Hand-over note: foldable camera quadcopter

I visited a maker of small components for toys. It has its own production lines, a toolroom and hand-assembly benches, and wants a first complete product: a foldable quadcopter with a Wi-Fi camera, for beginners who carry it in a bag. It plans 200,000 a year. It prefers few different parts and no special assembly machines.

What they need:

- Flying mass 154 g with guards and battery. 12 minutes of hover, drawing 17 W at 3.7 V.
- On a fresh cell, lift of at least 1.5 times the weight.
- Folded by hand without tools. With guards off and propellers on, it must go into a case with 195 x 180 x 70 mm of room.
- Ready to fly with guards on, no more than 430 mm square, for flying through doorways. A flat upright wall must touch the guards before the propellers, from any side.
- On the ground, ready for take-off, everything but its feet at least 15 mm clear, for short grass.
- Camera set by hand from level to at least 40° down.
- The owner changes a broken propeller with a small screwdriver.
- Indoor use and calm, dry weather, 0 to 40 °C.
- Electric toy standard EN IEC 62115, including a blocked rotor.

It must take parts they already buy:

- one lithium polymer cell, 3.7 V, 900 mAh, 63 x 24 x 7 mm, which comes out for charging; its BT3.0 plug carries 15 A and fits their USB charger
- a camera module, 8 x 8 mm and 7.2 mm long including its 7 mm lens
- a Wi-Fi board, 30 x 20 mm

Factory cost should stay under 13 US dollars, without remote control and charger. They will compare us on that figure first.

The designer's answer:

**Twelve minutes from a fixed cell**

The cell holds 0.9 Ah x 3.7 V = 3.33 Wh, so 17 W gives 11.8 minutes. At 154 g each rotor lifts 0.154 x 9.81 / 4 = 0.38 N. With 143 mm propellers the air itself takes about 1.2 W a rotor, 4.7 W in all. That leaves room for a drive that is only 28 % efficient overall.

Small propellers straight on the motors would save the gears. But air power rises as diameter falls: at 65 mm it is 4.7 x 143 / 65 = 10.3 W. At the same efficiency that is 37 W, and barely 5.5 minutes. So the propellers are large, slow and geared.

Brushless motors would be more efficient, but four of them with their controllers would eat too much of 13 dollars. I take brushed coreless motors, 8.5 x 20 mm, each switched by one transistor.

**Folding beside the waist**

The rotors stand at x and y ±93 mm, which leaves 186 - 143 = 43 mm between neighbouring tips. The pods span 215 mm, so a rigid frame misses the case. Arms folding down about level pins would hang 50 + 14.5 = 64.5 mm below them; with the body above, that is over 80 mm, and the case has 70.

So each arm swings about an upright pin at the end of a fixed stub, 136° toward a narrowed waist. The arm is 50 mm from pin to rotor. Folded, the two pods on a side stand 2.4 mm apart; on the same pins, an arm 2 mm longer would make them collide. The propellers pass about 3 mm over the roof and park side by side, turned 30° from the body's line.

**A click instead of a lock**

In flight the rotor's reaction tries to turn the arm about its pin, by 11.5 N mm at most. A tongue cut in the arm's floor carries a ridge that clicks into notches in the lower lug, open and folded. I estimate that it lets go at 100 to 250 N mm, or 2 to 5 N at the pod, which is about nine times the reaction or more. It costs no extra part. A positive latch would hold better, but would add pieces and send a crash straight into the lugs. The price is that a hard knock folds the arm. In flight its propeller can then reach the next one, so the controller must cut all four motors when its gyroscope senses the tumble.

**One frame for motor, gears and bearings**

A 10-tooth PA6 pinion drives a 53-tooth acetal gear, module 0.35, at 5.3 to 1. The centre distance is 0.35 x 63 / 2 = 11.03 mm. I estimate a contact ratio of 1.45, falling to 1.18 if the centres are 0.1 mm too wide. If the motor sat in one arm half and the bearings in the other, that tenth would soon be lost. So one acetal frame holds the motor and both bronze bushes, and one tool sets the distance. Unfilled acetal hardly swells in damp air and takes the press fits; the grip left after creep and motor heat must be measured.

The rotor shaft is hardened 420 steel, in two bushes whose middles are 16.3 mm apart. Its head sits under the gear's hub, so lift passes through the hub to the lower bush. The motor hangs shaft down; its leads leave at the top through a windowed turret that also lets heat out.

At 3.7 V I reckon on 6,300 rpm and 0.585 N a rotor, for 6.2 mN m. The motor then gives 6.2 / 5.3 / 0.9 = 1.3 mN m, at about 2 A. Its limit of 3.6 A gives 11.5 mN m at the rotor.

**Guards, legs and camera**

Each guard is a PP bow on two spokes, and its tab clicks into the pod. The rim lies below the blades but reaches at least 19 mm past their tips in any direction from which a wall can come. It must come off before the arm folds.

Fixed legs would make the folded height 62.3 + 16.8 = 79 mm, too much for the case. So each leg folds under its stub. Lowered, its foot stands outboard of the pin and its heel bears on the stub, so weight keeps it open. An O-ring gives friction.

The camera sits between two identical half shells. Their trunnions turn in the lower shell, with O-rings for friction and stops at 0 and 45°.

**Shells, battery and wiring**

The lower shell carries the arm posts, board, camera and battery keel. Hood, canopy and nose band close it, all at one seam height. Walls are 1 mm ABS, with 1.2 mm where a hand grips the flanks.

Cell and plug lie in a cemented pack that slides in at the tail. Its runners pass the mouth only one way up, and the plug mates as the pack goes home. A pinched latch frees it.

Four motors at 3.6 A and 0.35 A for the rest make 14.75 A, against the plug's 15 A. That allows each limit 1.7 % of error; the sensing must be shown to keep it, or the limit lowered. A motor that stays at its limit for 0.3 s is taken as blocked, and all four are cut. At low throttle a blocked one can stay just under it, with 3.6² x 0.34 = 4.4 W of heat, so the controller must also weigh current against throttle. Motor leads run inside arm and stub and wind round the pivot as the arm folds; a bight in the stub gives them slack.

**What 200,000 a year asks of the shapes**

There are 800,000 each of arm halves, frames, gears, guards and legs, so all plastic parts are injection moulded. An arm has stop notches on both sides, so one pair of tools serves all four corners; of the moulded parts, only the propellers come in two hands. Arm windows and lug openings lean 3° so that the mould halves shut on each other without slides. The nose band's light holes and the room under the battery latch do need slides. The leg screws' pilots run across the mould's pull and are drilled in a jig. The rotor shaft is headed, knurled, hardened and ground.

Bought parts include motors, bushes, O-rings, plugs, lights, switch, 38 tapping screws, and the buyer's cell, camera and Wi-Fi board.

**Assembly and repair**

Bushes, shaft, gear, adapter and motor go into the frame first. The frame drops on two pins in the arm bottom, and three screws close the arm. Legs, rear lights, Wi-Fi board, camera and flight board go into the lower shell. Then come the arms on their posts, the plugs, the nose band, canopy and hood. The pack's lid is cemented to its tray by hand, with two-part acrylic, and clamped while it sets. Pack, propellers, caps and guards follow. To change a propeller, lift its cap with a nail and undo one screw.

**Check against the brief**

- Mass 154 g: missed. I estimate body 57, pack 29, arms 56, rotors 16, guards 9, legs 5, camera 2 and cables 4, about 178 g. Walls must go down to 0.8 mm, which saves at most a fifth of the roughly 75 g of ABS in shells, arms and pack, or 15 g. Openings in shells and arms must save the other 9 g, and what the guard contacts add; what still survives a fall has to be tested.
- Hover of 12 minutes at 17 W: missed. That mass needs about 5.1 A, or 19 W, and 0.9 / 5.1 h = 10.6 minutes. At 154 g, 4.75 x (154 / 178)^1.5 + 0.35 = 4.2 A would give 12.9 minutes from a cell run flat, which must be timed.
- Lift 1.5 times the weight: to be tested. I estimate 2.84 N at 4.2 V, 1.63 times, but only 1.23 times at 3.5 V.
- Tool-free folding into the case: met, at about 175 x 162 x 62 mm with propellers parked.
- 430 mm with guards: met, at about 390 mm.
- Wall meets guards first: met in geometry. A twig or finger at blade height is not stopped; the buyer must be asked whether the rim should rise to it.
- Ground clearance 15 mm: met, with 16.8 mm under the pods.
- Camera 40° down: met, at 45°.
- Propeller change: met, with one cap and one screw. But either hand fits any corner, so both need marks.
- Dry use at 0 to 40 °C: to be tested. Nothing is sealed.
- EN IEC 62115: to be tested, blocked rotor first.
- Cell, plug, camera and Wi-Fi board: met in nominal size; each has its seat. The 24 mm cell has 24.2 mm of room, so we need its largest width from the buyer.
- 200,000 a year: the processes suit it, but output isn't shown. Cavities, cycle times and bench hours, with 7.6 million screws to drive, must be worked out.
- Few different parts: met at the corners, where arms, guards and legs are alike.
- No special assembly machines: met. Welding the battery pack's lid by ultrasound would need one, so it is cemented by hand; the joint must be drop-tested.
- 13 dollars: not costed. Brushed motors, the moulded click and the shared arm tools serve it. All parts and the hand assembly must be priced before tools are ordered.

Two more weak spots can hurt someone. The stop command only switches the transistors off; pulling the pack is the only true isolation. A shorted one would keep its motor running, so a common transistor ahead of all four opens too. It has at most 6 milliohms, which take 0.06 V at the 10 A of full throttle and cost about 0.06 N of lift. And guards are loose parts that an owner can lose, which bares the blades. A contact in each pod must keep the motors from starting without its guard; its leads need room through the pivot.

Open points, not yet in the model below:

- Guard contacts, propeller marks, thinner walls, and openings in shells and arms: they hold up its release.

design.py (build123d, millimetres) builds the pieces and their assembly, and ends with product, the parts list, where each made piece names the folder of its shop programs. Its other words: bodies: what moves as one, the first standing still; joins: how the copies of a body hold; joints: a tree, each at 0 in the pose drawn; after: joints that move first; holds_by: the pair that keeps a setting, or hand, or load; stops: copies that meet at the end of a range; couples: gears, screws, belts and cables; followers: pushed along until they touch; cables: drawn only; order: each copy with the way it comes from, and how far; show: about six seconds of the product at work; comes_out: pulls right out; limbs: a latch, tab or flap that bends as part of its piece; yearly: how many are made in a year; spec: the ratings, loads, sizes and flows of such a product; drives: what moves each axis; tools: tool points with their payload; balances: it walks, flies, swims or balances; tolerances: datums, sizes and fits that matter, by piece. Part 1 of 3:

FILE: design.py
"""Folding camera quadcopter: four geared rotors on arms that swing in beside the body. The nose points to -y."""

from functools import cache
from math import acos, atan2, copysign, cos, degrees, hypot, pi, radians, sin, tan

from build123d import *


# ---- Layout
ROTOR_XY = 93
ARM_LONG = 50  # fold axis to rotor axis
ARM_ANGLE = 34.5  # from the x axis
FOLD = 136
PIVOT_X = ROTOR_XY - ARM_LONG * cos(radians(ARM_ANGLE))
PIVOT_Y = ROTOR_XY - ARM_LONG * sin(radians(ARM_ANGLE))
CORNERS = {"front left": (1, -1), "rear left": (1, 1), "rear right": (-1, 1), "front right": (-1, -1)}
PROP_POSE = {"front left": 65, "rear left": 97, "rear right": 47, "front right": 126}
SEAM = 27  # all shells part at this height
WALL, FLANK_WALL, DECK_WALL = 1, 1.2, 1.6  # thicker where a hand grips the body, and over the battery's latch
DRAFT = 2
RIB_DRAFT = 0.7
SHUT_DRAFT = 3  # of a window's edges, along which the mould's halves shut on each other
FILLET, RIB_FILLET = WALL / 2, 0.3  # inside corners between walls, and at the roots of ribs and bosses
GAP = 0.1
PRESS = 0.04  # interference of a pressed seat
PLAY = 0.2

# ---- Screws: diameter, length, head diameter, head height
BIG_SCREW = (1.7, 7, 3.2, 1.4)
SMALL_SCREW = (1.4, 6, 2.7, 1.15)
PROP_SCREW = (1.4, 5, 2.7, 1.15)
LEG_SCREW = (1.7, 10, 3.2, 1.4)
BOARD_SCREW_FLANGE = 4
PILOT_DRAFT, PILOT_DEEP = 0.6, 14
BIG_PILOT, BIG_CLEAR, BIG_WELL = 1.4, 1.9, 3.6
SMALL_PILOT, SMALL_CLEAR, SMALL_WELL = 1.1, 1.6, 3
SCREW_FLOOR = 1.4  # plastic under a head

# ---- Body. Roof rows: y, half width of the crown, height of the crease, rise of the crown, fall of the shoulder per mm
ROOF = [(-100, 16.6, 39, 0.4, 0.3), (-80, 16.3, 43.6, 0.8, 0.42), (-60, 16, 46.6, 1.1, 0.55), (-40, 16, 48.2, 1.3, 0.6),
        (-20, 15.8, 48.4, 1.3, 0.58), (0, 15.4, 47.6, 1.2, 0.58), (26, 14.8, 45.5, 0.9, 0.56), (54, 13.6, 41.2, 0.5, 0.56)]
SPINE_FROM, SPINE_STEP = -32, 1.4  # behind this y the crown stands ever more proud of the shoulders
NOSE, CHEEK, WAIST = (16.7, -96), (30, -80), (26, -24)
FLANK = [CHEEK, (31.8, -62), (33.3, -36), WAIST, (25.2, 39), (13, 52)]
RAMP = [(45, 44), (51, 38)]  # y, z: the roof runs down to the tail deck
TAIL_HALF, TAIL_Y, TAIL_TOP, TAIL_DRAFT = 16.2, 60.5, 37.4, 10
HOOD_EDGE = (16, -39.7)  # the seam between hood and canopy runs across to here, then out to the waist
HOOD_GAP = 0.3
BELLY, HULL_DRAFT = 18, 20
KEEL_FRONT, KEEL_Z = -33, 9  # battery keel
KEEL_FLOOR = KEEL_Z + WALL
CHIN_HALF, CHIN_FRONT, CHIN_BACK, CHIN_Z = 14.8, -87.5, -66, 17.4
CHIN_RIBS = [-85.5, -83, -80.5]
BOW = [(-82, 25), (-66, BELLY)]  # y, z: the belly rises toward the nose
BAND_END, BAND_LEAN = -81.5, 4
BROW = [(NOSE[1], 38.7), (BAND_END, 36.8)]  # y, z: the nose band's top edge
EYE_X, EYE_Z, EYE_WALL_Y = 22.7, 33, -82.5
BAND_SCREW = (21, -72.5)
SHELL_SCREWS = [BAND_SCREW, (26, -39), (19.6, -16), (19.6, 21)]
BOSS_D, WELL_BOSS_D = 3.6, 5.6
BOSS_SPIGOT = 1  # hood, canopy and nose band reach this deep into the lower shell's bosses
SHELL_SEAT = SEAM - BOSS_SPIGOT - SCREW_FLOOR
EAR_BACK = -65  # the nose band's ears weigh it down behind the chin
LOCATORS = [-4, 12]  # y of the ribs that line the canopy up with the lower shell
TAIL_LIGHT, TAIL_LIGHT_Z = (18.7, 31), 22.3
LED_D = 3
VENT_W, VENT_L, VENT_PITCH, VENTS = 1.6, 14, 4.5, [(20, KEEL_Z), (-44, BELLY)]  # in keel and belly, at y, z

# ---- Stubs, along an arm's own axes: u outward from the fold axis, v across, z up
LUG_R, STUB_ROOT_HALF, STUB_LONG, STUB_TOP, STUB_EDGE = 9.3, 10.7, 48, 36, 1.3
FORK_LOW, FORK_HIGH = 22.7, 31.6  # the detent holds the arm up against the top lug
WINDOW_IN, WINDOW_OUT = 23.5, 4  # how far the fork is open, toward the waist and away from it
POST_D, POST_SHOULDER_D, POST_CORE_D = 5.6, 8.4, 3
PIVOT_WELL, PIVOT_BOSS_D, PIVOT_SEAT = 4.2, 6.6, 33.3
PIVOT_SPIGOT_D, PIVOT_SPIGOT_L = 3.4, 0.8  # centres the top lug in the post
RING_D, RING_SLOT_R = 8.2, 6.4  # the arm bottom's pivot ring, and the slot behind it in which the buttress runs
LEAD_SLOT_R, LEAD_SLOT_FROM, LEAD_SLOT_TO = 5.8, 50, 135  # the motor's leads rise through the arm's roof into the top lug
STOP_R, STOP_FROM, STOP_TO, STOP_Z = 7.8, 47, 76, 29.8  # the nib that lies in the arm's notch when it is open
BUTTRESS_ARC = 42  # takes the arm's shoulder when it is open
FOLD_STOP_AT, FOLD_STOP_T, FOLD_STOP_L = 20, 1.4, 8.5  # takes the arm's side when it is folded
# The detent's tongue presses with 0.5 N in a notch and 5.5 N on the crest of its track, and lets go at 100 to 250 N mm: 2 to 5 N at the pod
DETENT_R, DETENT_L, DETENT_HIGH, DETENT_TIP, DETENT_FLANK, DETENT_PRELOAD = 8.4, 1.8, 1.05, 0.3, 45, 0.06
TONGUE_FROM, TONGUE_TO, TONGUE_W, TONGUE_T, TONGUE_SLOT = 7.4, 23.5, 8.4, 2.1, 1
TONGUE_ROOT_R, TONGUE_SWEEP = 3, 45  # the slot's ends sweep outward on this radius and close round, so the tongue's root has no notch
TRACK_IN, TRACK_RAMP, TRACK_RELIEF = 7.6, 15, 32  # this many degrees from either notch the track has sunk to the notches' depth, so a half-folded arm rests its tongue

# ---- Arms and pods
ARM_HALF, ARM_LOW, ARM_HIGH, ARM_EDGE, ARM_WALL = 7.6, 23, 31.6, 0.9, 1
POD_R, POD_TOP = 14.5, 36
LOBE_U, LOBE_R, LOBE_TOP, LOBE_BLEND = 37.6, 7.4, 35.4, 0.9
TURRET_R, TURRET_TOP, TURRET_SLOT = 5.8, 44, 2.8
COLLAR_R, COLLAR_BORE, COLLAR_TOP, BRIDGE_W = 4.6, 6.5, 43, 5
POD_VENT, POD_VENT_PITCH = (1.3, 3.4), (4.6, 18)
BOWL = [(ARM_LONG, POD_R, SEAM), (49.7, 14, 21.5), (48.9, 13.2, 16.5), (47.5, 11.5, 12.2), (45.3, 8.7, 8.4), (42.5, 5.5, 4.8), (39.8, 2.8, 1.7)]  # u, r, z: it sweeps down into the foot
FOOT_U, FOOT_R, FOOT_DRAFT, FOOT_SLOT, FOOT_SLOT_TOP = 37.3, 7.1, 1.5, 3.2, 10
NUB_R, NUB_D, NUB_Z = 11.9, 2.4, 11.3
ARM_SCREW_U = 26.5
POD_SCREW_R, POD_SCREW_ANGLE = 11.1, 128
LEDGE_W, LEDGE_IN, LEDGE_OUT, WELL_MOUTH = 3.2, 9.6, 12.6, 16  # a pod screw's well opens low in the bowl's side
FRAME_PIN_D, FRAME_ARM_W = 1.4, 3.1  # two pins in the bowl locate the motor frame
GUARD_SLOT_HALF, GUARD_T = 9.6, 2.8
TAB_HALF, TAB_END, TAB_RIB_V, TAB_RIBS = 6.5, -3.5, 4.7, [(-3, 0), (8, 11)]  # the guard's forked tab inside the pod, and the ribs over it
GUIDE_PLAY, GUIDE_END, GUIDE_HIGH, TAB_KEY = 0.15, 10.2, 2.4, 0.9  # the frame's guides beside the tab; a step in one keeps out a guard that is upside down
CATCH_ROOT, CATCH_TIP, CATCH_W, CATCH_T, CATCH_BARB, CATCH_SWING = 4.4, 12.4, 4.4, 1.3, 0.5, 4.2  # the tongue in the tab, which lets go at about 8 N

# ---- Rotor drive
MODULE, PINION_TEETH, GEAR_TEETH, SHIFT = 0.35, 10, 53, 0.35  # contact ratio 1.45, and 1.18 with the centres 0.1 too wide
BACKLASH = 0.08  # taken off the gear's teeth
RATIO = GEAR_TEETH / PINION_TEETH
MOTOR_OFFSET = MODULE * (PINION_TEETH + GEAR_TEETH) / 2
MOTOR_U = ARM_LONG - MOTOR_OFFSET
MOTOR_D, MOTOR_L, MOTOR_SHAFT_D, MOTOR_SHAFT_OUT, MOTOR_NOSE_D = 8.5, 20, 1, 5, 3  # coreless motor 8520
MOTOR_Z, MOTOR_FLOAT = 21, 0.2  # its front face, looking down, and the room over its rim
PINION_BORE = MOTOR_SHAFT_D - PRESS / 2  # the shaft's knurl bites into it and carries the torque
SLEEVE_R, SLEEVE_TOP, MOTOR_SEAT_L, MOTOR_PRESS = 5.3, 30, 2.9, 0.08
PLATE_T = 1
PLATE_Z = SEAM - PLATE_T
FRAME_SEAT = PLATE_Z - SCREW_FLOOR  # of the three screws that close the arm through the frame
TUBE_R, TUBE_LOW, TUBE_HIGH, TUBE_BORE = 3.25, 21.6, 40.3, 2.8
BUSH_BORE, BUSH_D, BUSH_L, BUSH_PROUD, BUSH_PRESS = 2, 4, 3, 0.3, 0.06
MOTOR_SEAT_BAND, BUSH_SEAT_BAND = [-0.06, 0.03], [-0.04, 0.035]  # under and over the seats' drawn sizes
SHAFT_D, JOURNAL_D, SPIGOT_D, SHAFT_HEAD_D, SHAFT_HEAD_H = 2, 1.96, 1.8, 3.2, 0.7
HUB_LOW, HUB_HIGH, GEAR_HUB_D = 16.6, 21.2, 4.4
GEAR_Z, GEAR_FACE, GEAR_WEB, GEAR_RIM_R = 17, 2.4, 1, 7.8
PINION_Z, PINION_FACE = 16.5, 3.4
ADAPTER_Z, ADAPTER_D, ADAPTER_SHOULDER, ADAPTER_TOP = 40.9, 4.8, 45.6, 54.3
KEY_D, KEY_FLATS = 4, 3.3
SHAFT_TOP = 50  # the steel reaches up inside the propeller's stem

# ---- Propeller rows: radius, leading edge, trailing edge, pitch angle, thickness
BLADE = [(3, 3.2, -3.4, 33, 1.7), (10, 5.7, -6.6, 25, 1.5), (17, 7.5, -8.4, 20, 1.3), (24, 8, -8.9, 17, 1.2),
         (36, 7.2, -7.8, 15, 1.1), (48, 6.3, -6.7, 13.5, 1), (60, 5.4, -5.6, 12, 0.9), (73, 4.4, -4.4, 11, 0.9)]
PROP_D, PROP_Z, BLADE_EDGE, BLADE_CAMBER, BLADE_TIP_R = 143, 55, 0.5, 0.035, 3.2
STEM_D, HUB_D, HUB_FLARE, HUB_RIM, HUB_TOP = 6, 10, 50.5, 53, 58
STEM_Z = ADAPTER_SHOULDER + 0.6  # room for the gate's vestige on the stem's end
HUB_FLOOR = ADAPTER_TOP + SCREW_FLOOR
CAP_R, CAP_SEAT_D, CAP_SKIRT = 4.3, 6.6, 2.1
CAP_PRESS, CAP_SLIT, NAIL_NOTCH = 0.1, 1, (3.6, 0.8)  # the skirt is slit into four fingers, and a nail lifts the cap from a notch in the hub

# ---- Guard, from the rotor axis. Rim rows: v, u, height over the root
RIM = [(0, 92.5, 9), (12, 90.6, 7.2), (28, 84.6, 2.8), (47, 77.6, 1), (60, 74.4, 4.8), (73, 72, 14.5)]
SPOKE_AT = RIM[3]
RIM_W, SPOKE_ROOT_W, SPOKE_TIP_W, SPOKE_T, GUARD_BLEND = 1.9, 4.2, 2.5, 2.6, 2.5
GUARD_BAND_R, SPOKE_SAG = 15.6, 3

# ---- Leg, drawn lowered, from its pivot: outward, up
LEG_U, LEG_Z, LEG_W, LEG_WEB, LEG_EYE_R, LEG_SWING = -6.5, 14.7, 5.4, 1.1, 2.9, 101
LEG_HEEL = BELLY - LEG_Z
LEG = [(0, 2.7), (9, LEG_HEEL), (13.3, LEG_HEEL), (9.4, -2.5), (7.2, -9), (7.8, -16), (11.3, -25), (12.2, -31.5), (5.4, -31.5), (4.6, -26), (1, -16.5), (0.4, -10), (2, -5), (0, -2.5)]
LEG_POCKETS = [[(4.2, 1.8), (10.4, 2), (7.8, -2.2)], [(3.8, -0.6), (7.2, -4), (3.6, -5.6)], [(2, -9), (6.4, -6.2), (6, -11.6)],
               [(1.9, -11), (6.4, -14.2), (2.4, -16.4)], [(3.2, -17.8), (6.9, -16.2), (8.6, -21.4)], [(3.9, -20), (9.8, -24.4), (5.8, -25.4)], [(6, -27), (10.2, -26), (10.8, -30.2), (6.5, -30.2)]]
LEG_LUG_R, LEG_LUG_T, LEG_PLAY, LEG_LEAD_IN = 2.7, 2.2, 0.15, 0.45
LEG_LUG_OUT = LEG_W / 2 + LEG_PLAY + LEG_LUG_T
LEG_RING, SQUEEZE = (3, 1.5), 0.2  # an O-ring (bore, cord), stretched over a spigot of the eye, gives the friction
LEG_RING_Z = LEG_W / 2 + 2 * LEG_PLAY - LEG_RING[1] * (1 - SQUEEZE) / 2  # from the leg's middle, which the ring pushes to the far lug

# ---- Camera
CAMERA_Y, CAMERA_Z, CAMERA_TILT = -83, 21, 45
BARREL_R, BARREL_HALF, SNOUT_HALF, SNOUT_HIGH, SNOUT_LONG, CAMERA_WALL = 5.6, 9, 5.6, 5.2, 10, 1.1
TRUNNION_D, TRUNNION_L, CAMERA_CORD = 4, 3.8, 1  # an O-ring on each trunnion gives the friction
CAMERA_TAB_X, CAMERA_TAB_R, CAMERA_TAB_T, CAMERA_SCREW_X, CAMERA_SPIGOT = (2, 6), 8.6, 2, 5.9, 0.8
CAMERA_SEAT = CAMERA_SPIGOT + SCREW_FLOOR
SENSOR_W, SENSOR_T, LENS_D, LENS_L = 8, 3.6, 7, 3.6
SENSOR_BACK = SNOUT_LONG - 0.4 - LENS_L - SENSOR_T  # ahead of the tilt axis

# ---- Button and electrics
BUTTON_Y, BUTTON_R, BUTTON_NECK, BUTTON_TRAVEL, BUTTON_FLOAT = -34, 4.6, 5.6, 0.25, 0.6
SWITCH_W, SWITCH_H, SWITCH_BODY_H, PLUNGER_D, STEM_W, STEM_L = 6, 7.3, 3.5, 3.5, 2.4, 2.6  # its square stem clocks the cap
BOARD_HALF, BOARD_FRONT, BOARD_BACK, BOARD_T, BOARD_TOP = 20, -46, 16, 0.8, 31
BOARD_Z = BOARD_TOP - BOARD_T
BOARD_HOLES, BOARD_HOLE_D, BOARD_NOTCH_R, BOARD_CORNER_R = [(17.2, -42.5), (17.2, 12.5)], 3.2, 3, 2
DAMPER_D, DAMPER_T, BOARD_POST_D, BOARD_SPIGOT_D = 4.6, 1, 4.2, 3
# Plugs: poles, pitch, the socket's length, width and height, and the height when mated
MOTOR_PLUG = (2, 2, 5.8, 4.1, 6.8, 9)  # TE AMP CT
LINK_PLUG = (4, 2, 9.9, 4.5, 6, 8)  # JST PH
LIGHT_PLUG = (2, 1.25, 4.25, 3.2, 4.2, 5.7)  # Molex PicoBlade
MOTOR_SOCKET_X, MOTOR_SOCKET_Y = 16.3, {-1: -33, 1: -1}
LINK_SOCKET_Y = -42.5
FRONT_LIGHT_SOCKET, TAIL_LIGHT_SOCKET = (9.7, -43.2), (7, 2.2)
SUPPLY_PADS, AERIAL_PAD = (3, 12.5), (0, 1.5)
MOTOR_LEAD_D, SUPPLY_LEAD_D, LIGHT_LEAD_D = 1.1, 1.8, 0.6  # AWG 24, 20 and 30
MOTOR_LIMIT, OTHER_AMPS = 3.6, 0.35  # amperes: each motor at most; Wi-Fi board, lights and logic
AERIAL_D, AERIAL_L, AERIAL_HIGH = 1, 31, 6
BAROMETER, FOAM_W, FOAM_H = (-7.5, -33), 6, 4
WIFI_W, WIFI_L, WIFI_Y, WIFI_Z, TAPE_T = 30, 20, -60, 22.5, 0.5

# ---- Battery pack: a tray and a lid, cemented shut round the cell and its plug
CELL_L, CELL_W, CELL_T, CELL_SWELL = 63, 24, 7, 0.8
CASE_WALL, TRAY_HALF, TRAY_FRONT, TRAY_CORNER, TRAY_BACK_T = 1, 13.3, -16.5, 1.5, 1.4
TRAY_Z, TRAY_BACK = KEEL_FLOOR, TAIL_Y - 0.7
CELL_Y, CELL_Z = TRAY_BACK - TRAY_BACK_T - 0.4 - CELL_L / 2, TRAY_Z + CASE_WALL + TAPE_T
TRAY_TOP = CELL_Z + CELL_T + CELL_SWELL
LID_TOP = TRAY_TOP + CASE_WALL
BULKHEAD = CELL_Y - CELL_L / 2 - 0.5  # keeps the cell off the plug's terminals
RUNNER_HALF, RUNNER_T = 14.2, 1.6  # the runners pass the mouth only at its foot, so the pack goes in one way up
RAILS, RAIL_L, RAIL_RAMP = [-6, 26, TAIL_Y - 3], 5, (2.5, 1.3)  # y of the keel's rails over the runners; length and rise of their lead-in
RAIL_IN, RAIL_Z = TRAY_HALF + PLAY, TRAY_Z + RUNNER_T + 0.3
# Thumb and finger pinch the lid's latch toward the tray's grip, which frees it at about 3.5 N, and pull
LATCH_W, LATCH_ROOT, LATCH_TOP, LATCH_T, LATCH_BARB, LATCH_SWING = 10, 42.5, SEAM - 0.4, (1.8, 1.5), 1.4, 5
LATCH_Y = TAIL_Y - WALL - 0.35  # the barb's face, behind the canopy's rear wall
GRIP_END, GRIP_W, GRIP_T, GRIP_RIBS, GRIP_RIB = TAIL_Y + 7, 14, 1.4, (0, 3), 1.1
PLUG_W, PLUG_T, PLUG_L, PLUG_NOSE, SOCKET_L = 8.2, 4.6, 4, (6.2, 3, 5.6), 8  # BT3.0: the plug's body and nose, the socket's length
PLUG_Z = TRAY_TOP - GAP - PLUG_T
PLUG_SHOULDER = TRAY_FRONT + WALL + GAP
SOCKET_FACE = TRAY_FRONT - WALL - GAP
CRADLE_HALF, HOOK_W, HOOK_BARB = 7.5, 3.5, 0.6  # the socket floats between the cradle's end walls, under two hooks

ON_BASE = (Align.CENTER, Align.CENTER, Align.MIN)
HANGING = (Align.CENTER, Align.CENTER, Align.MAX)


def slope(angle):
    return tan(radians(angle))


def polar(r, angle, u=0):
    return u + r * cos(radians(angle)), r * sin(radians(angle))


def both_sides(points):
    return [(side * x, y) for x, y in points for side in (1, -1)]


def arm_place(corner):
    sx, sy = CORNERS[corner]
    return Pos(sx * PIVOT_X, sy * PIVOT_Y) * Rot(0, 0, degrees(atan2(sy * sin(radians(ARM_ANGLE)), sx * cos(radians(ARM_ANGLE)))))


def hand(corner):
    """+1 where the arm folds clockwise and its rotor turns anticlockwise, seen from above."""
    return CORNERS[corner][0] * CORNERS[corner][1]


POD_SCREWS = [polar(POD_SCREW_R, side * POD_SCREW_ANGLE, ARM_LONG) for side in (1, -1)]


def plan(points, z, inset=0):
    """A symmetric outline at height z, from the corners of its +x half."""
    with BuildSketch(Plane.XY.offset(z)) as sketch:
        Polygon(*points, *[(-x, y) for x, y in reversed(points)], align=None)
        if inset:
            offset(amount=-inset, kind=Kind.INTERSECTION)
    return sketch.sketch


def block(x0, x1, y0, y1, z0, z1, draft=0):
    """A rib or pocket with these sides at z0, narrowing toward z1."""
    with BuildPart() as part:
        with BuildSketch(Plane.XY.offset(z0)):
            with Locations(((x0 + x1) / 2, (y0 + y1) / 2)):
                Rectangle(abs(x1 - x0), abs(y1 - y0))
        if draft:
            with BuildSketch(Plane.XY.offset(z1)):
                with Locations(((x0 + x1) / 2, (y0 + y1) / 2)):
                    Rectangle(*(abs(size) - 2 * abs(z1 - z0) * slope(draft) for size in (x1 - x0, y1 - y0)))
            loft(ruled=True)
        else:
            extrude(amount=z1 - z0)
    return part.part


def peg(d, z0, z1, draft=0, at=(0, 0)):
    """A boss or core pin of diameter d at z0, narrowing toward z1."""
    with BuildPart() as part:
        with BuildSketch(Plane.XZ):
            Polygon((0, z0), (d / 2, z0), (d / 2 - abs(z1 - z0) * slope(draft), z1), (0, z1), align=None)
        revolve(axis=Axis.Z)
    return part.part.moved(Location(at))


def lead_in(d, z, way, size=0.3, at=(0, 0)):
    """The chamfer at the mouth of a bore of diameter d that runs from z along way."""
    return peg(d + 2 * size, z, z + way * (size + 0.1), 45, at)


def sector(r0, r1, a0, a1, z0, z1, draft=0):
    """Part of a ring, with these sizes at z0, narrowing toward z1."""
    with BuildPart() as part:
        with BuildSketch(Plane.XY.offset(z0)):
            Polygon((0, 0), *[polar(2 * r1, min(a0, a1) + k * abs(a1 - a0) / 3) for k in range(4)], align=None)
            Circle(r1, mode=Mode.INTERSECT)
            Circle(r0, mode=Mode.SUBTRACT)
        extrude(amount=z1 - z0, taper=draft)
    return part.part


def across(points, half, x=0):
    """A side profile (y, z), drawn across the body to both sides of x."""
    with BuildPart() as part:
        with BuildSketch(Plane.YZ.offset(x)):
            Polygon(*points, align=None)
        extrude(amount=half, both=True)
    return part.part


def corners(shape, hollow=True, turn=50):
    """The edges at which two faces meet in a hollow corner, or a proud one, of more than turn degrees."""
    beside = {}
    for face in shape.faces():
        for edge in face.edges():
            beside.setdefault(edge, []).append(face)
    normals = {edge: [face.normal_at(edge @ 0.5) for face in faces] for edge, faces in beside.items() if len(faces) == 2}
    return [edge for edge, (a, b) in normals.items() if a.get_angle(b) > turn and (a.cross(edge % 0.5).dot(b) > 0) == hollow]


def rooted(ribs, floor, radius=FILLET):
    """Ribs that stand on a floor at that height, with their roots and the corners between them rounded."""
    size, rim = ribs.bounding_box(), radius + GAP
    with BuildPart() as part:
        add(ribs)
        add(block(size.min.X - rim, size.max.X + rim, size.min.Y - rim, size.max.Y + rim, floor, floor - WALL / 2))
        fillet([edge for edge in corners(part.part) if edge.bounding_box().min.Z < floor + GAP], radius)
    return part.part


def boss(d, floor, top, at=(0, 0), radius=FILLET):
    """A boss of diameter d at its top, with draft and a rounded root, on a floor or under a ceiling."""
    root, sunk = d / 2 + abs(top - floor) * slope(RIB_DRAFT), floor - copysign(WALL / 2, top - floor)
    with BuildPart() as part:
        with BuildSketch(Plane.XZ) as section:
            Polygon((0, sunk), (root + radius, sunk), (root + radius, floor), (root, floor), (d / 2, top), (0, top), align=None)
            fillet(section.vertices().sort_by_distance((root, floor, 0))[0], radius)
        revolve(axis=Axis.Z)
    return part.part.moved(Location(at))


# ---------------------------------------------------------------- Body

@cache
def roof(depth=0):
    """All that lies more than depth under the crowned, creased roof."""
    edge, base = 38, 15
    with BuildPart() as part:
        for y, half, crease, crown, fall in ROOF:
            z = crease - 1.12 * depth
            eaves = z - fall * (edge - half)
            with BuildSketch(Plane.XZ.offset(-y)):
                with BuildLine():
                    ThreePointArc((-half, z), (0, z + crown), (half, z))
                    Polyline((half, z), (edge, eaves), (edge, base), (-edge, base), (-edge, eaves), (-half, z))
                make_face()
        loft()
        for side in (1, -1):
            for y, half, crease, _, fall in ROOF:
                z, step = crease - 1.12 * depth, SPINE_STEP * (y - SPINE_FROM) / (ROOF[-1][0] - SPINE_FROM)
                corners = [(half - depth - 0.8, z + 3), (half - depth + 0.2, z - step + depth * fall / 3), (edge + 1, z - fall * (edge + 1 - half) - step / 2), (edge + 1, z + 3)]
                with BuildSketch(Plane.XZ.offset(-y)):
                    Polygon(*[(side * x, height) for x, height in corners][::side], align=None)
            loft(mode=Mode.SUBTRACT)
    return part.part


@cache
def stub(end, inset=0):
    """Half a stub, from the seam up or down to the height end."""
    way = 1 if end > SEAM else -1
    flare = degrees(atan2(STUB_ROOT_HALF - LUG_R, STUB_LONG))
    with BuildPart() as part:
        with BuildSketch(Plane.XY.offset(SEAM)):
            with BuildLine():
                lug = CenterArc((0, 0), LUG_R - inset, flare - 90, 180 - 2 * flare)
                Polyline(lug @ 1, *[(-STUB_LONG, side * (lug @ 1).Y + side * (STUB_LONG + (lug @ 1).X) * slope(flare)) for side in (1, -1)], lug @ 0)
            make_face()
        extrude(amount=end - SEAM - way * inset, taper=DRAFT)
        chamfer(part.faces().sort_by(Axis.Z)[-1 if way > 0 else 0].edges(), STUB_EDGE - 0.6 * inset)
    return part.part


@cache
def top_body(inset=0):
    """The body above the seam; with an inset, the room in it."""
    (y0, z0), (y1, z1) = RAMP
    with BuildPart() as part:
        extrude(plan([NOSE, *FLANK], SEAM, inset * FLANK_WALL / WALL), 25, taper=DRAFT)
        add(roof(inset), mode=Mode.INTERSECT)
        add(across([(y0 - 5, z0 + 5 - 1.4 * inset), (y1 + 5, z1 - 5 - 1.4 * inset), (y1 + 5, z0 + 5)], 40), mode=Mode.SUBTRACT)
        extrude(plan([(TAIL_HALF, 36), (TAIL_HALF, TAIL_Y)], SEAM, inset), TAIL_TOP - SEAM - inset * DECK_WALL / WALL, taper=TAIL_DRAFT)
        with Locations(*map(arm_place, CORNERS)):
            add(stub(STUB_TOP, inset))
    return part.part


@cache
def low_body(inset=0):
    """The body below the seam; with an inset, the room in it."""
    with BuildPart() as part:
        extrude(plan(FLANK, SEAM, inset / cos(radians(HULL_DRAFT))), BELLY + inset - SEAM, taper=HULL_DRAFT)
        add(across([(y, z + 1.1 * inset) for y, z in BOW] + [(BOW[1][0] + 8, BELLY - 3.5 + 1.1 * inset), (BOW[0][0], KEEL_Z)], 40), mode=Mode.SUBTRACT)
        extrude(plan([(TAIL_HALF, KEEL_FRONT), (TAIL_HALF, TAIL_Y)], SEAM, inset), KEEL_Z + inset - SEAM, taper=DRAFT)
        if not inset:
            fillet(part.faces().sort_by(Axis.Z)[0].edges(), 1)
        extrude(plan([(CHIN_HALF, CHIN_FRONT), (CHIN_HALF, CHIN_BACK)], SEAM, inset), CHIN_Z + inset - SEAM, taper=DRAFT)
        with Locations(*map(arm_place, CORNERS)):
            add(stub(BELLY, inset))
        if not inset:
            for y in CHIN_RIBS:
                add(block(-CHIN_HALF - 0.9, CHIN_HALF + 0.9, y - 0.65, y + 0.65, SEAM, CHIN_Z + 1.5, 1))
    return part.part


@cache
def fork(side):
    """The opening between a stub's lugs, in which the arm swings; it is widest at the seam."""
    reach = LUG_R + 3
    with BuildPart() as part:
        for end in (FORK_LOW, FORK_HIGH):
            add(block(-WINDOW_IN, reach, 0, -side * reach, end, SEAM, -SHUT_DRAFT))
            add(block(-WINDOW_OUT, reach, -reach, reach, end, SEAM, -SHUT_DRAFT))
    return part.part


def under_brow(gap=0):
    """The room that the nose band takes out of the hood."""
    (y0, z0), (y1, z1) = BROW
    ahead, lean = 14, (z1 - SEAM + 1) * slope(SHUT_DRAFT)
    return across([(y0 - ahead, SEAM - 1), (y1 + gap + lean, SEAM - 1), (y1 + gap, z1 + gap), (y0 - ahead, z0 + gap + ahead * (z0 - z1) / (y1 - y0))], CHEEK[0] + ahead)


def hood_side(shift):
    """All ahead of the seam between hood and canopy, which cuts the flank square."""
    (x0, y0), (x1, y1) = HOOD_EDGE, WAIST
    with BuildPart() as part:
        extrude(plan([(80, -110), (80, y1), (x1 - FLANK_WALL - 0.6, y1), (x0, y0)], 0, -shift), 60)
    return part.part


def button_outline(grow, z):
    with BuildSketch(Plane.XY.offset(z)) as sketch:
        with Locations((0, BUTTON_Y)):
            Circle(BUTTON_R + grow)
            Rectangle(BUTTON_NECK + 2 * grow, BUTTON_Y - HOOD_EDGE[1] - GAP + grow, align=(Align.CENTER, Align.MAX))
    return sketch.sketch


CAMERA_GAP = BARREL_HALF + CAMERA_CORD * (1 - SQUEEZE) - GAP  # the draft of both faces adds the last tenth
SEAT_R = (TRUNNION_D + PLAY) / 2
CAMERA_STOP = Vector(0, CAMERA_TAB_R, 0).rotate(Axis.X, CAMERA_TILT) + Vector(0, CAMERA_Y, CAMERA_Z)
BUTTON_SEAT = 46.4  # underside of the collar round the button


@cache
def top_shell():
    """Hood and canopy before the seam parts them."""
    with BuildPart() as inside:
        for at in both_sides(SHELL_SCREWS):
            foot = SEAM + WALL if at[1] == BAND_SCREW[1] else SEAM - BOSS_SPIGOT
            add(peg(BOSS_D, foot, 52, -RIB_DRAFT, at))
            add(block(at[0], copysign(FLANK[2][0], at[0]), at[1] - 0.55, at[1] + 0.55, BOARD_TOP, 52, -RIB_DRAFT))  # ties the boss to the flank
            add(peg(BIG_PILOT, foot, foot + PILOT_DEEP, PILOT_DRAFT, at) & roof(WALL), mode=Mode.SUBTRACT)
        with Locations(*map(arm_place, CORNERS)):
            add(boss(PIVOT_BOSS_D, STUB_TOP - WALL, FORK_HIGH))
            add(peg(PIVOT_SPIGOT_D, FORK_HIGH, FORK_HIGH - PIVOT_SPIGOT_L, 12))
        # two fingers keep the camera's trunnions in their seats, and a third ends its tilt
        for side in (1, -1):
            add(block(side * (CAMERA_GAP + 0.7), side * (CAMERA_GAP + 2.2), CAMERA_Y - 1.85, CAMERA_Y + 1.85, CAMERA_Z + 1.1, 52, -RIB_DRAFT))
        with Locations((0, CAMERA_Y, CAMERA_Z)):
            Cylinder(SEAT_R + GAP, 2 * CHIN_HALF, rotation=(0, 90, 0), mode=Mode.SUBTRACT)
        add(block(-CAMERA_TAB_X[0] - 1.4, -CAMERA_TAB_X[1] + 1.4, CAMERA_STOP.Y - 2, CAMERA_STOP.Y + 1.6, CAMERA_STOP.Z, 52, -RIB_DRAFT))
        extrude(button_outline(PLAY + WALL + GAP, BUTTON_SEAT + 5), -5, taper=1)
        add(block(-8, 8, HOOD_EDGE[1] + HOOD_GAP / 2, HOOD_EDGE[1] - 3, BUTTON_SEAT - 1, 52), mode=Mode.SUBTRACT)
        add(top_body(WALL / 2) + block(-CHEEK[0], CHEEK[0], CHIN_FRONT, TAIL_Y, CHIN_Z, SEAM + 0.5), mode=Mode.INTERSECT)
    with BuildPart() as room:  # the low step beside the spine stays as it is
        add(top_body(WALL))
        fillet([edge for edge in corners(room.part, hollow=False) if edge.center().Z > SEAM + GAP and edge.length < RAMP[0][0] - WAIST[1]], FILLET)
    with BuildPart() as part:
        add(top_body())
        roots = [edge for edge in corners(part.part) if edge.center().Z < STUB_TOP + GAP and edge.length > 2 * STUB_EDGE]
        fillet([edge for edge in roots if edge.center().Y < 0 or edge.center().Z < STUB_TOP - GAP], FILLET)  # of the stubs; the rear ones' tops run on into the deck
        add(room.part, mode=Mode.SUBTRACT)
        add(under_brow(PLAY), mode=Mode.SUBTRACT)
        for corner in CORNERS:
            with Locations(arm_place(corner)):
                add(fork(hand(corner)), mode=Mode.SUBTRACT)
                add(sector(STOP_R + GAP, LUG_R - PLAY, hand(corner) * STOP_FROM, hand(corner) * STOP_TO, STOP_Z, FORK_HIGH + 0.5))
        add(inside.part)
        with Locations(*map(arm_place, CORNERS)):
            add(peg(PIVOT_WELL, PIVOT_SEAT, STUB_TOP + 1, -DRAFT), mode=Mode.SUBTRACT)
            add(peg(BIG_CLEAR, FORK_HIGH - PIVOT_SPIGOT_L, STUB_TOP), mode=Mode.SUBTRACT)
    return part.part


def make_hood():
    with BuildPart() as hood:
        add(top_shell())
        add(hood_side(-HOOD_GAP / 2), mode=Mode.INTERSECT)
    return hood.part


def make_canopy():
    with BuildPart() as canopy:
        add(top_shell())
        add(hood_side(HOOD_GAP / 2), mode=Mode.SUBTRACT)
        extrude(button_outline(PLAY, BUTTON_SEAT - 1), 7, taper=1, mode=Mode.SUBTRACT)
        add(lead_in(2 * (BUTTON_R + PLAY), BUTTON_SEAT, 1, at=(0, BUTTON_Y)), mode=Mode.SUBTRACT)
    return canopy.part


@cache
def band_body(inset=0):
    """The nose band leans in toward its lower edge."""
    high = BROW[0][1] + 1
    with BuildPart() as part:
        extrude(plan([NOSE, CHEEK, (CHEEK[0], CHIN_BACK + 4)], high, inset + 0.3), SEAM + inset - high, taper=BAND_LEAN)
    return part.part


def eye_bores():
    with BuildPart() as part:
        with BuildSketch(Plane.XZ.offset(-EYE_WALL_Y)):
            with Locations(*both_sides([(EYE_X, EYE_Z)])):
                Circle((LED_D + GAP) / 2)
        extrude(amount=10)
    return part.part


def make_nose_band():
    x, y = BAND_SCREW
    with BuildPart() as room:
        add(band_body(WALL))
        for side in (1, -1):  # a wall that holds the light
            add(block(side * (EYE_X - 3.4), side * (EYE_X + 6), EYE_WALL_Y - 1.4, EYE_WALL_Y, SEAM + 0.5, EYE_Z + 3, RIB_DRAFT), mode=Mode.SUBTRACT)
        fillet([edge for edge in corners(room.part, hollow=False, turn=30) if edge.bounding_box().min.Z < SEAM + WALL + GAP and edge.center().Y < BAND_END + 2], FILLET)
    with BuildPart() as band:
        add(band_body())
        add(room.part, mode=Mode.SUBTRACT)
        add(under_brow(), mode=Mode.INTERSECT)
        add(block(-CAMERA_GAP - 3.2, CAMERA_GAP + 3.2, CHIN_FRONT, CHIN_BACK, SEAM, SEAM + 2), mode=Mode.SUBTRACT)
        for side in (1, -1):  # an ear with a spigot for a shell screw
            add(block(side * (x - 5), side * (CHEEK[0] - 3), BAND_END - 0.3, EAR_BACK, SEAM, SEAM + WALL))
            add(peg(BOSS_D, SEAM, SEAM - BOSS_SPIGOT, RIB_DRAFT, (side * x, y)))
            add(peg(BIG_CLEAR, SEAM - BOSS_SPIGOT, SEAM + WALL, at=(side * x, y)), mode=Mode.SUBTRACT)
        add(eye_bores(), mode=Mode.SUBTRACT)
    return band.part


def ridge(high, long, flank=DETENT_FLANK):
    """The detent's V, lying along u with its tip so far under the arm."""
    tip, spread = DETENT_TIP / 2, high / slope(flank)
    return across([(-tip, ARM_LOW - high), (tip, ARM_LOW - high), (tip + spread, ARM_LOW), (-tip - spread, ARM_LOW)], long / 2, DETENT_R)


@cache
def track_relief(side):
    """The detent's two notches in the lower lug, and the hollow between their crests."""
    deep, ends = DETENT_HIGH - DETENT_PRELOAD, (-side * TRACK_RELIEF, -side * (FOLD - TRACK_RELIEF))
    with BuildPart() as part:
        add(sector(TRACK_IN - 0.6, LUG_R + 0.6, *ends, ARM_LOW - deep, ARM_LOW))
        for angle in ends:
            add(ridge(deep, 3.4, TRACK_RAMP), rotation=(0, 0, angle))
        for angle in (0, -side * FOLD):
            add(ridge(deep, 3), rotation=(0, 0, angle))
    return part.part


def leg_pilot():
    with BuildPart() as part:
        with Locations(Pos(LEG_U, 0, LEG_Z) * Rot(90, 0, 0)):
            Cylinder(BIG_PILOT / 2, 2 * LEG_LUG_OUT + 2)
    return part.part


@cache
def leg_lugs():
    """Their inner edges are chamfered, to lead the leg's ring in."""
    inner = LEG_LUG_OUT - LEG_LUG_T
    with BuildPart() as part:
        with BuildSketch(Plane.XZ.offset(-inner - LEG_LEAD_IN)) as outline:
            with Locations((LEG_U, LEG_Z)):
                Circle(LEG_LUG_R)
            Polygon((LEG_U - LEG_LUG_R, LEG_Z), (LEG_U + LEG_LUG_R, LEG_Z), (LEG_U + LEG_LUG_R + PLAY, BELLY + 2), (LEG_U - LEG_LUG_R - PLAY, BELLY + 2), align=None)
        extrude(amount=-LEG_LUG_T)
        extrude(outline.sketch, amount=LEG_LEAD_IN + GAP, taper=45)
        add(block(LEG_U - 5, LEG_U + 5, inner, LEG_LUG_OUT, BELLY + 0.5, LEG_Z - 4, RIB_DRAFT), mode=Mode.INTERSECT)
        mirror(about=Plane.XZ)
    return part.part


@cache
def buttress(side):
    """Stands beside the post, in the arm's slot and in the way of its shoulder."""
    arc = (side * 90, side * (90 + BUTTRESS_ARC))
    with BuildPart() as part:
        add(sector(RING_D / 2 + PLAY, RING_SLOT_R - PLAY, *arc, FORK_LOW, SEAM - PLAY, RIB_DRAFT))
        add(sector(POST_D / 2, RING_SLOT_R - PLAY, *arc, FORK_LOW, BELLY + WALL / 2, -RIB_DRAFT))
    return part.part


def rail_window(side, y):
    """The room under a rail, with the ramp at its rear end."""
    (run, rise), back = RAIL_RAMP, y + RAIL_L / 2 + 0.6
    x0, x1 = RAIL_IN - 0.3, RUNNER_HALF + PLAY
    with BuildPart() as part:
        add(across([(y - RAIL_L / 2 - 1, KEEL_Z - 2), (back + 1, KEEL_Z - 2), (back + 1, RAIL_Z + rise), (back - 0.6, RAIL_Z + rise), (back - 0.6 - run, RAIL_Z), (y - RAIL_L / 2 - 1, RAIL_Z)], TAIL_HALF))
        add(block(side * x0, side * x1, y - RAIL_L / 2 - 0.3, back, RAIL_Z + rise + GAP, KEEL_Z - 1, -SHUT_DRAFT), mode=Mode.INTERSECT)
    return part.part


HOOK_X, HOOK_Y, HOOK_Z = PLUG_W / 2 + GAP, SOCKET_FACE - SOCKET_L / 2, PLUG_Z + PLUG_T + PLAY


def hook_wedge(side, inner, outer, foot):
    """A hook's arm, or the window under its barb, down to foot. inner, outer: x of that face under the barb, and its lean; the ends lean as a window's."""
    fall = HOOK_Z - foot
    with BuildPart() as part:
        for z, drop in ((HOOK_Z, 0), (foot, fall)):
            x0, x1 = (x + drop * slope(lean) for x, lean in (inner, outer))
            with BuildSketch(Plane.XY.offset(z)):
                with Locations((side * (x0 + x1) / 2, HOOK_Y)):
                    Rectangle(x1 - x0, HOOK_W + 2 * drop * slope(SHUT_DRAFT))
        loft(ruled=True)
    return part.part


def shell_wells():
    """What the lower shell's outside half of the mould reaches in: screw wells, the posts' cores, and the windows under the rails and the socket's hooks."""
    wells = [peg(BIG_WELL, SHELL_SEAT, BELLY - 1, -RIB_DRAFT, at) for at in both_sides(SHELL_SCREWS)]
    wells += [peg(POST_CORE_D, FORK_LOW + 1.2, BELLY - 1, -DRAFT, tuple(arm_place(corner).position)[:2]) for corner in CORNERS]
    wells += [rail_window(side, y) for y in RAILS for side in (1, -1)]
    wells += [hook_wedge(side, (HOOK_X - WALL, -SHUT_DRAFT), (HOOK_X, RIB_DRAFT), KEEL_Z - 1) for side in (1, -1)]
    return wells


def nose_notch(y0, y1):
    """The way for the plug's nose through a wall."""
    wide, high, _ = PLUG_NOSE
    return block(-wide / 2 - PLAY, wide / 2 + PLAY, y0, y1, PLUG_Z + (PLUG_T - high) / 2 - PLAY, TRAY_TOP + 1, -RIB_DRAFT)


def socket_cradle():
    """Its front wall stops the tray and holds the socket against the pull, its back wall against the push."""
    floor, back = KEEL_Z + WALL / 2, SOCKET_FACE - SOCKET_L - GAP
    with BuildPart() as walls:
        for y in (TRAY_FRONT, back):
            add(block(-CRADLE_HALF, CRADLE_HALF, y, y - WALL, PLUG_Z + PLUG_T, floor, -RIB_DRAFT) & block(-TAIL_HALF, TAIL_HALF, TRAY_FRONT, KEEL_FRONT, KEEL_Z, SEAM))
        for side in (1, -1):
            for x, top in ((1.5, PLUG_Z), (CRADLE_HALF - 1, PLUG_Z + 2)):
                add(block(side * x - WALL / 2, side * x + WALL / 2, TRAY_FRONT - WALL / 2, back - WALL / 2, top, floor, -RIB_DRAFT))
    with BuildPart() as part:
        add(rooted(walls.part, KEEL_FLOOR, RIB_FILLET))
        add(nose_notch(TRAY_FRONT + 1, back - 2), mode=Mode.SUBTRACT)
        for side in (1, -1):
            add(hook_wedge(side, (HOOK_X, 0), (HOOK_X + WALL, RIB_DRAFT), floor))
            with BuildSketch(Plane.XZ.offset(-HOOK_Y)):
                Polygon(*[(side * (HOOK_X + x), HOOK_Z + z) for x, z in [(-HOOK_BARB, 0), (WALL, 0), (WALL, 1.6), (0.3, 1.6), (-HOOK_BARB, 0.4)]][::side], align=None)
            extrude(amount=HOOK_W / 2, both=True)
    return part.part


def camera_window():
    """Its edges in the chin's face lean more than its sides, on which the camera's rings rub."""
    with BuildPart() as part:
        for back, draft in ((CAMERA_Y + BARREL_R + 0.4, RIB_DRAFT), (CHIN_FRONT + WALL / 2, SHUT_DRAFT)):
            add(block(-CAMERA_GAP, CAMERA_GAP, CHIN_FRONT - 2, back, CHIN_Z - 1, SEAM + 1, -draft))
    return part.part


def tray_mouth():
    return block(-TRAY_HALF, TRAY_HALF, TAIL_Y - 3, TAIL_Y + 1, KEEL_FLOOR, SEAM + 1, -SHUT_DRAFT)

def make_lower_shell(drilled=True):
    floor = BELLY + WALL / 2
    with BuildPart() as inside:
        for at in both_sides(SHELL_SCREWS):
            add(peg(WELL_BOSS_D, SEAM, floor, -RIB_DRAFT, at))
        add(low_body(WALL / 2), mode=Mode.INTERSECT)
        for at in both_sides(BOARD_HOLES):
            add(peg(BOARD_POST_D, BOARD_Z - DAMPER_T * (1 - SQUEEZE), floor, -RIB_DRAFT, at))
            add(peg(BOARD_SPIGOT_D, SEAM, BOARD_TOP, at=at))  # the screw seats on this, and so sets the damper's squeeze
            add(peg(SMALL_PILOT, BOARD_TOP, BOARD_TOP - SMALL_SCREW[1] - 0.8, PILOT_DRAFT, at), mode=Mode.SUBTRACT)
        for at in both_sides([TAIL_LIGHT]):
            add(peg(LED_D + 2, TAIL_LIGHT_Z, floor, -RIB_DRAFT, at))
        for y in (WIFI_Y - 5, WIFI_Y + 5):
            add(rooted(block(-WIFI_W / 2 + 2, WIFI_W / 2 - 2, y - 0.6, y + 0.6, floor, WIFI_Z - TAPE_T, RIB_DRAFT), BELLY + WALL, RIB_FILLET))
        for side in (1, -1):
            add(block(side * (CAMERA_GAP - 1), side * (CAMERA_GAP + 3), CHIN_FRONT + 1, CAMERA_Y + BARREL_R + 1.6, CHIN_Z + WALL / 2, SEAM, RIB_DRAFT))
            for y in RAILS:
                add(block(side * (RAIL_IN - GAP / 2), side * (TAIL_HALF - WALL - GAP), y - RAIL_L / 2, min(y + RAIL_L / 2, TRAY_BACK - 0.4), KEEL_Z + WALL / 2, RAIL_Z + RAIL_RAMP[1] + WALL, RIB_DRAFT))
        add(block(-CAMERA_TAB_X[0], -CAMERA_TAB_X[1], CAMERA_Y + BARREL_R, CAMERA_Y + CAMERA_TAB_R - 0.4, CHIN_Z + WALL / 2, CAMERA_Z - CAMERA_TAB_T))
        add(socket_cradle())
    with BuildPart() as room:
        add(low_body(WALL))
        fillet([edge for edge in corners(room.part, hollow=False) if edge.center().Z < SEAM - GAP], FILLET)
    with BuildPart() as shell:
        add(low_body())
        fillet([edge for edge in corners(shell.part) if edge.center().Y > CHIN_BACK], FILLET)  # the roots of keel and stubs
        add(room.part, mode=Mode.SUBTRACT)
        add(inside.part)
        for corner in CORNERS:
            side = hand(corner)
            near = ARM_HALF - (SEAM - floor) * slope(RIB_DRAFT)
            with Locations(arm_place(corner)):
                add(fork(side), mode=Mode.SUBTRACT)
                for arc in ((14, -16), (-75, -FOLD - 12)):  # the detent's track, where the lug's wall is too narrow or has left it
                    add(sector(TRACK_IN, LUG_R - WALL / 2, *(side * angle for angle in arc), FORK_LOW, floor, -RIB_DRAFT) & stub(BELLY, WALL / 3))
                add(track_relief(side), mode=Mode.SUBTRACT)
                add(boss(POST_SHOULDER_D, BELLY + WALL, FORK_LOW + GAP / 2))
                add(peg(POST_D, FORK_LOW, FORK_HIGH - 0.4, RIB_DRAFT))
                add(peg(POST_D - 2 * (FORK_HIGH - 0.4 - FORK_LOW) * slope(RIB_DRAFT), FORK_HIGH - 0.4, FORK_HIGH, 45))
                add(peg(BIG_PILOT, FORK_HIGH, PIVOT_SEAT - BIG_SCREW[1] - 0.8, PILOT_DRAFT), mode=Mode.SUBTRACT)
                add(peg(PIVOT_SPIGOT_D + GAP, FORK_HIGH, FORK_HIGH - PIVOT_SPIGOT_L - GAP, 12), mode=Mode.SUBTRACT)
                add(buttress(side))
                add((Rot(0, 0, -side * FOLD) * block(FOLD_STOP_AT, FOLD_STOP_AT + FOLD_STOP_T, -side * near, -side * (near + FOLD_STOP_L), floor, SEAM + 0.5, RIB_DRAFT)) & stub(BELLY, WALL / 3))
                add(leg_lugs())
                if drilled:
                    add(leg_pilot(), mode=Mode.SUBTRACT)
        for y in LOCATORS:
            inner = WAIST[0] + (FLANK[4][0] - WAIST[0]) * (y - WAIST[1]) / (FLANK[4][1] - WAIST[1]) - FLANK_WALL - 0.15
            with BuildSketch(Plane.XZ.offset(-y)):
                Polygon((inner - 1.6, SEAM + 1.5), (inner - 3, floor), (inner - 2.4, floor), (inner + 0.6, SEAM), (inner, SEAM), (inner - 0.2, SEAM + 1.5), align=None)
                mirror(about=Plane.YZ)
            extrude(amount=0.5, both=True)
        add(shell_wells(), mode=Mode.SUBTRACT)
        for at in both_sides(SHELL_SCREWS):
            add([peg(BIG_CLEAR, SEAM, SHELL_SEAT, at=at), peg(BOSS_D + PLAY, SEAM, SEAM - BOSS_SPIGOT, at=at), lead_in(BOSS_D + PLAY, SEAM, -1, at=at)], mode=Mode.SUBTRACT)
        for at in both_sides([TAIL_LIGHT]):
            add(peg(LED_D + GAP, TAIL_LIGHT_Z, BELLY - 1, at=at), mode=Mode.SUBTRACT)
        add(camera_window(), mode=Mode.SUBTRACT)
        add(block(-CAMERA_GAP, CAMERA_GAP, CHIN_FRONT - 1, CAMERA_Y + BARREL_R, SEAM - 1.5, SEAM + 1, -25), mode=Mode.SUBTRACT)  # leads the camera's rings in
        with BuildSketch(Plane.YZ):  # seats of the camera's trunnions
            with Locations((CAMERA_Y, CAMERA_Z)):
                Circle(SEAT_R)
                Polygon((-SEAT_R, 0), (SEAT_R, 0), (SEAT_R + PLAY, 7), (-SEAT_R - PLAY, 7), align=None)
        extrude(amount=CAMERA_GAP + 3.4, both=True, mode=Mode.SUBTRACT)
        add(tray_mouth(), mode=Mode.SUBTRACT)
        for y, z in VENTS:
            with BuildSketch(Plane.XY.offset(z)):
                with Locations((0, y)), GridLocations(VENT_PITCH, 0, 5, 1):
                    SlotOverall(VENT_L, VENT_W, rotation=90)
            extrude(amount=WALL, mode=Mode.SUBTRACT)
    return shell.part


SWITCH_TOP = BOARD_TOP + SWITCH_H


def make_button_cap():
    """Lies loose on the switch's plunger, captive under the canopy; a finger lands on the roof as the switch bottoms."""
    flange, half, mouth = BUTTON_SEAT - BUTTON_FLOAT, (STEM_W + GAP) / 2, SWITCH_TOP - STEM_L + 0.4
    with BuildPart() as cap:
        extrude(button_outline(0, flange), 5, taper=1)
        add(roof(-0.2), mode=Mode.INTERSECT)
        extrude(button_outline(0.9, flange), -1)  # flange under the canopy
        extrude(button_outline(-WALL, flange - 1), 3.5, taper=1, mode=Mode.SUBTRACT)
        with Locations((0, BUTTON_Y)):  # a square socket for the switch's stem
            add(peg(STEM_W + 2.6, mouth, BUTTON_SEAT + 2.2, -RIB_DRAFT))
            add(block(-half, half, -half, half, mouth, SWITCH_TOP), mode=Mode.SUBTRACT)
            add(block(-half - 0.3, half + 0.3, -half - 0.3, half + 0.3, mouth, mouth + 0.4, 45), mode=Mode.SUBTRACT)
            add(peg(STEM_W - 0.3, SWITCH_TOP, BUTTON_SEAT + 1.8, RIB_DRAFT), mode=Mode.SUBTRACT)
    return cap.part


def case_outline(z, inset, back):
    """The battery pack's plan, with its front corners cut to lead it in."""
    corner = TRAY_CORNER - 0.6 * inset
    return plan([(TRAY_HALF - inset - corner, TRAY_FRONT + inset), (TRAY_HALF - inset, TRAY_FRONT + inset + corner), (TRAY_HALF - inset, back)], z)


def latch_under(y):
    """The height of the latch's underside; it thins toward its tip."""
    return LATCH_TOP - LATCH_T[0] + (LATCH_T[0] - LATCH_T[1]) * (y - LATCH_ROOT) / (GRIP_END - LATCH_ROOT)


def make_battery_tray():
    floor, runner, wall_y = TRAY_Z + CASE_WALL, TRAY_Z + RUNNER_T, TRAY_BACK - TRAY_BACK_T
    plug_back, side_x = PLUG_SHOULDER + PLUG_L + GAP, PLUG_W / 2 + FILLET + GAP
    back_wall = block(-TRAY_HALF, TRAY_HALF, wall_y, TRAY_BACK, TRAY_Z, SEAM - 0.5, RIB_DRAFT)
    with BuildPart() as pockets:
        extrude(case_outline(floor, CASE_WALL + PLAY, wall_y + GAP), TRAY_TOP - floor, taper=-RIB_DRAFT)
        add(back_wall, mode=Mode.SUBTRACT)
        # the bulkhead, and the plug's pocket: the front wall takes the pull, two shoulders the push, and the plug lies on a rib
        ribs = [(-TRAY_HALF, TRAY_HALF, BULKHEAD, BULKHEAD - CASE_WALL), (-side_x - WALL / 2, side_x + WALL / 2, plug_back, plug_back + WALL), (-WALL / 2, WALL / 2, TRAY_FRONT, plug_back + 0.5),
                *[(side * side_x, side * (side_x + WALL), TRAY_FRONT, BULKHEAD - 0.5) for side in (1, -1)]]
        add([block(*rib, TRAY_TOP, TRAY_Z, -RIB_DRAFT) for rib in ribs], mode=Mode.SUBTRACT)
        fillet([edge for edge in pockets.edges() if edge.center().Z < TRAY_TOP - GAP], FILLET)
    with BuildPart() as tray:
        extrude(case_outline(TRAY_Z, 0, TRAY_BACK - 0.3), TRAY_TOP - TRAY_Z, taper=RIB_DRAFT)
        nose = TRAY_FRONT + TRAY_CORNER + 0.5
        add(across([(nose, TRAY_Z), (TRAY_BACK - 0.5, TRAY_Z), (TRAY_BACK - 0.5, runner), (nose + RAIL_RAMP[0], runner), (nose, TRAY_Z + 0.6)], RUNNER_HALF))
        # the back wall shuts the mouth, and its notch ends the latch's travel
        add(back_wall)
        add(block(-GRIP_W / 2, GRIP_W / 2, TRAY_BACK - 0.5, GRIP_END, TRAY_Z, TRAY_Z + GRIP_T))
        fillet([edge for edge in corners(tray.part) if TRAY_Z + 1 < edge.center().Z < TRAY_TOP - 1 and edge.length > 2], RIB_FILLET)  # the roots of runners and grip
        add(pockets.part, mode=Mode.SUBTRACT)
        stop = latch_under(TRAY_BACK) - (TRAY_BACK - PLAY - LATCH_ROOT) * slope(LATCH_SWING)
        add(block(-LATCH_W / 2 - 0.4, LATCH_W / 2 + 0.4, wall_y - 1, TRAY_BACK + 1, stop, SEAM, -DRAFT), mode=Mode.SUBTRACT)
        for side in (1, -1):
            add(across([(TRAY_BACK - 0.5, TRAY_Z + 1), (GRIP_END - 1, TRAY_Z + 1), (TRAY_BACK - 0.5, TRAY_Z + 4.5)], WALL / 2, side * (GRIP_W / 2 - 1.5)))
        for back in GRIP_RIBS:
            add(block(-GRIP_W / 2, GRIP_W / 2, GRIP_END - back, GRIP_END - back - GRIP_RIB, TRAY_Z, TRAY_Z - GRIP_RIB))
        add([nose_notch(TRAY_FRONT - 1, BULKHEAD + 1), block(-WALL - PLAY, WALL + PLAY, TRAY_FRONT - 1, plug_back + WALL + 1, PLUG_Z, TRAY_TOP)], mode=Mode.SUBTRACT)
    return tray.part


def make_battery_lid():
    """Its flat underside is cemented to the tray's rim."""
    half, root = LATCH_W / 2, LATCH_ROOT - LATCH_T[0]
    barb = [(LATCH_Y, LATCH_TOP), (LATCH_Y, LATCH_TOP + LATCH_BARB), (LATCH_Y - 0.6, LATCH_TOP + LATCH_BARB), (LATCH_Y - 4, LATCH_TOP)]
    with BuildPart() as lid:
        extrude(case_outline(TRAY_TOP, GAP, TRAY_BACK - TRAY_BACK_T), CASE_WALL)
        for side in (1, -1):  # lips, which locate it between the walls and behind the bulkhead
            for y0, y1 in ((BULKHEAD + RIB_FILLET, BULKHEAD + 10), (LATCH_ROOT - 8, TRAY_BACK - TRAY_BACK_T - PLAY)):
                add(block(side * (TRAY_HALF - CASE_WALL - PLAY), side * (TRAY_HALF - 2 * CASE_WALL - 0.4), y0, y1, TRAY_TOP, TRAY_TOP - CELL_SWELL, 15))
            add(across([(root - 8, LID_TOP), (root + 0.5, LID_TOP), (root + 0.5, LATCH_TOP - 0.5)], 0.6, side * (half - 1.2))
                & block(side * (half - 1.8), side * (half - 0.6), root - 9, root + 1, LID_TOP, LATCH_TOP, RIB_DRAFT))
        add(block(CASE_WALL - TRAY_HALF, TRAY_HALF - CASE_WALL, root + PLAY, LATCH_ROOT - PLAY, LID_TOP, LID_TOP + 2))
        add(across([(root, LID_TOP), (TRAY_BACK - TRAY_BACK_T, LID_TOP), (root, LID_TOP + PLAY)], half + WALL))  # draft for the slide under the latch
        add(across([(root - GAP, LID_TOP), (LATCH_ROOT, LID_TOP), (LATCH_ROOT, latch_under(LATCH_ROOT)), (GRIP_END, latch_under(GRIP_END)), (GRIP_END, LATCH_TOP), *barb,
                    (root + 0.8, LATCH_TOP), (root, LATCH_TOP - 0.8)], half) & block(-half, half, root - 1, GRIP_END + 1, LID_TOP, SEAM + 2, RIB_DRAFT))
        for back in GRIP_RIBS:
            add(block(PLAY - half, half - PLAY, GRIP_END - back, GRIP_END - back - GRIP_RIB, LATCH_TOP, LATCH_TOP + GRIP_RIB))
    return lid.part


@cache
def camera_body(inset=0):
    """Half the camera, about its tilt axis, above its seam."""
    with BuildPart() as part:
        Cylinder(BARREL_R - inset, 2 * BARREL_HALF, rotation=(0, 90, 0))
        add(block(inset - BARREL_HALF, BARREL_HALF - inset, -7, 7, 0, 7, DRAFT), mode=Mode.INTERSECT)
        add(block(inset - SNOUT_HALF, SNOUT_HALF - inset, inset - SNOUT_LONG, 0, 0, SNOUT_HIGH - inset, DRAFT))
    return part.part


def camera_openings():
    with BuildPart() as part:
        with Locations((0, -SNOUT_LONG, 0)):
            Cylinder(LENS_D / 2 + GAP, 4, rotation=(90, 0, 0))
        with Locations((0, CAMERA_TAB_R - 2, 0)):
            Box(3, 7, 0.8)  # way out for the flat cable
    return part.part


def camera_well():
    return peg(SMALL_WELL, CAMERA_SEAT, BARREL_R + 1, -RIB_DRAFT, (-CAMERA_SCREW_X, 0))
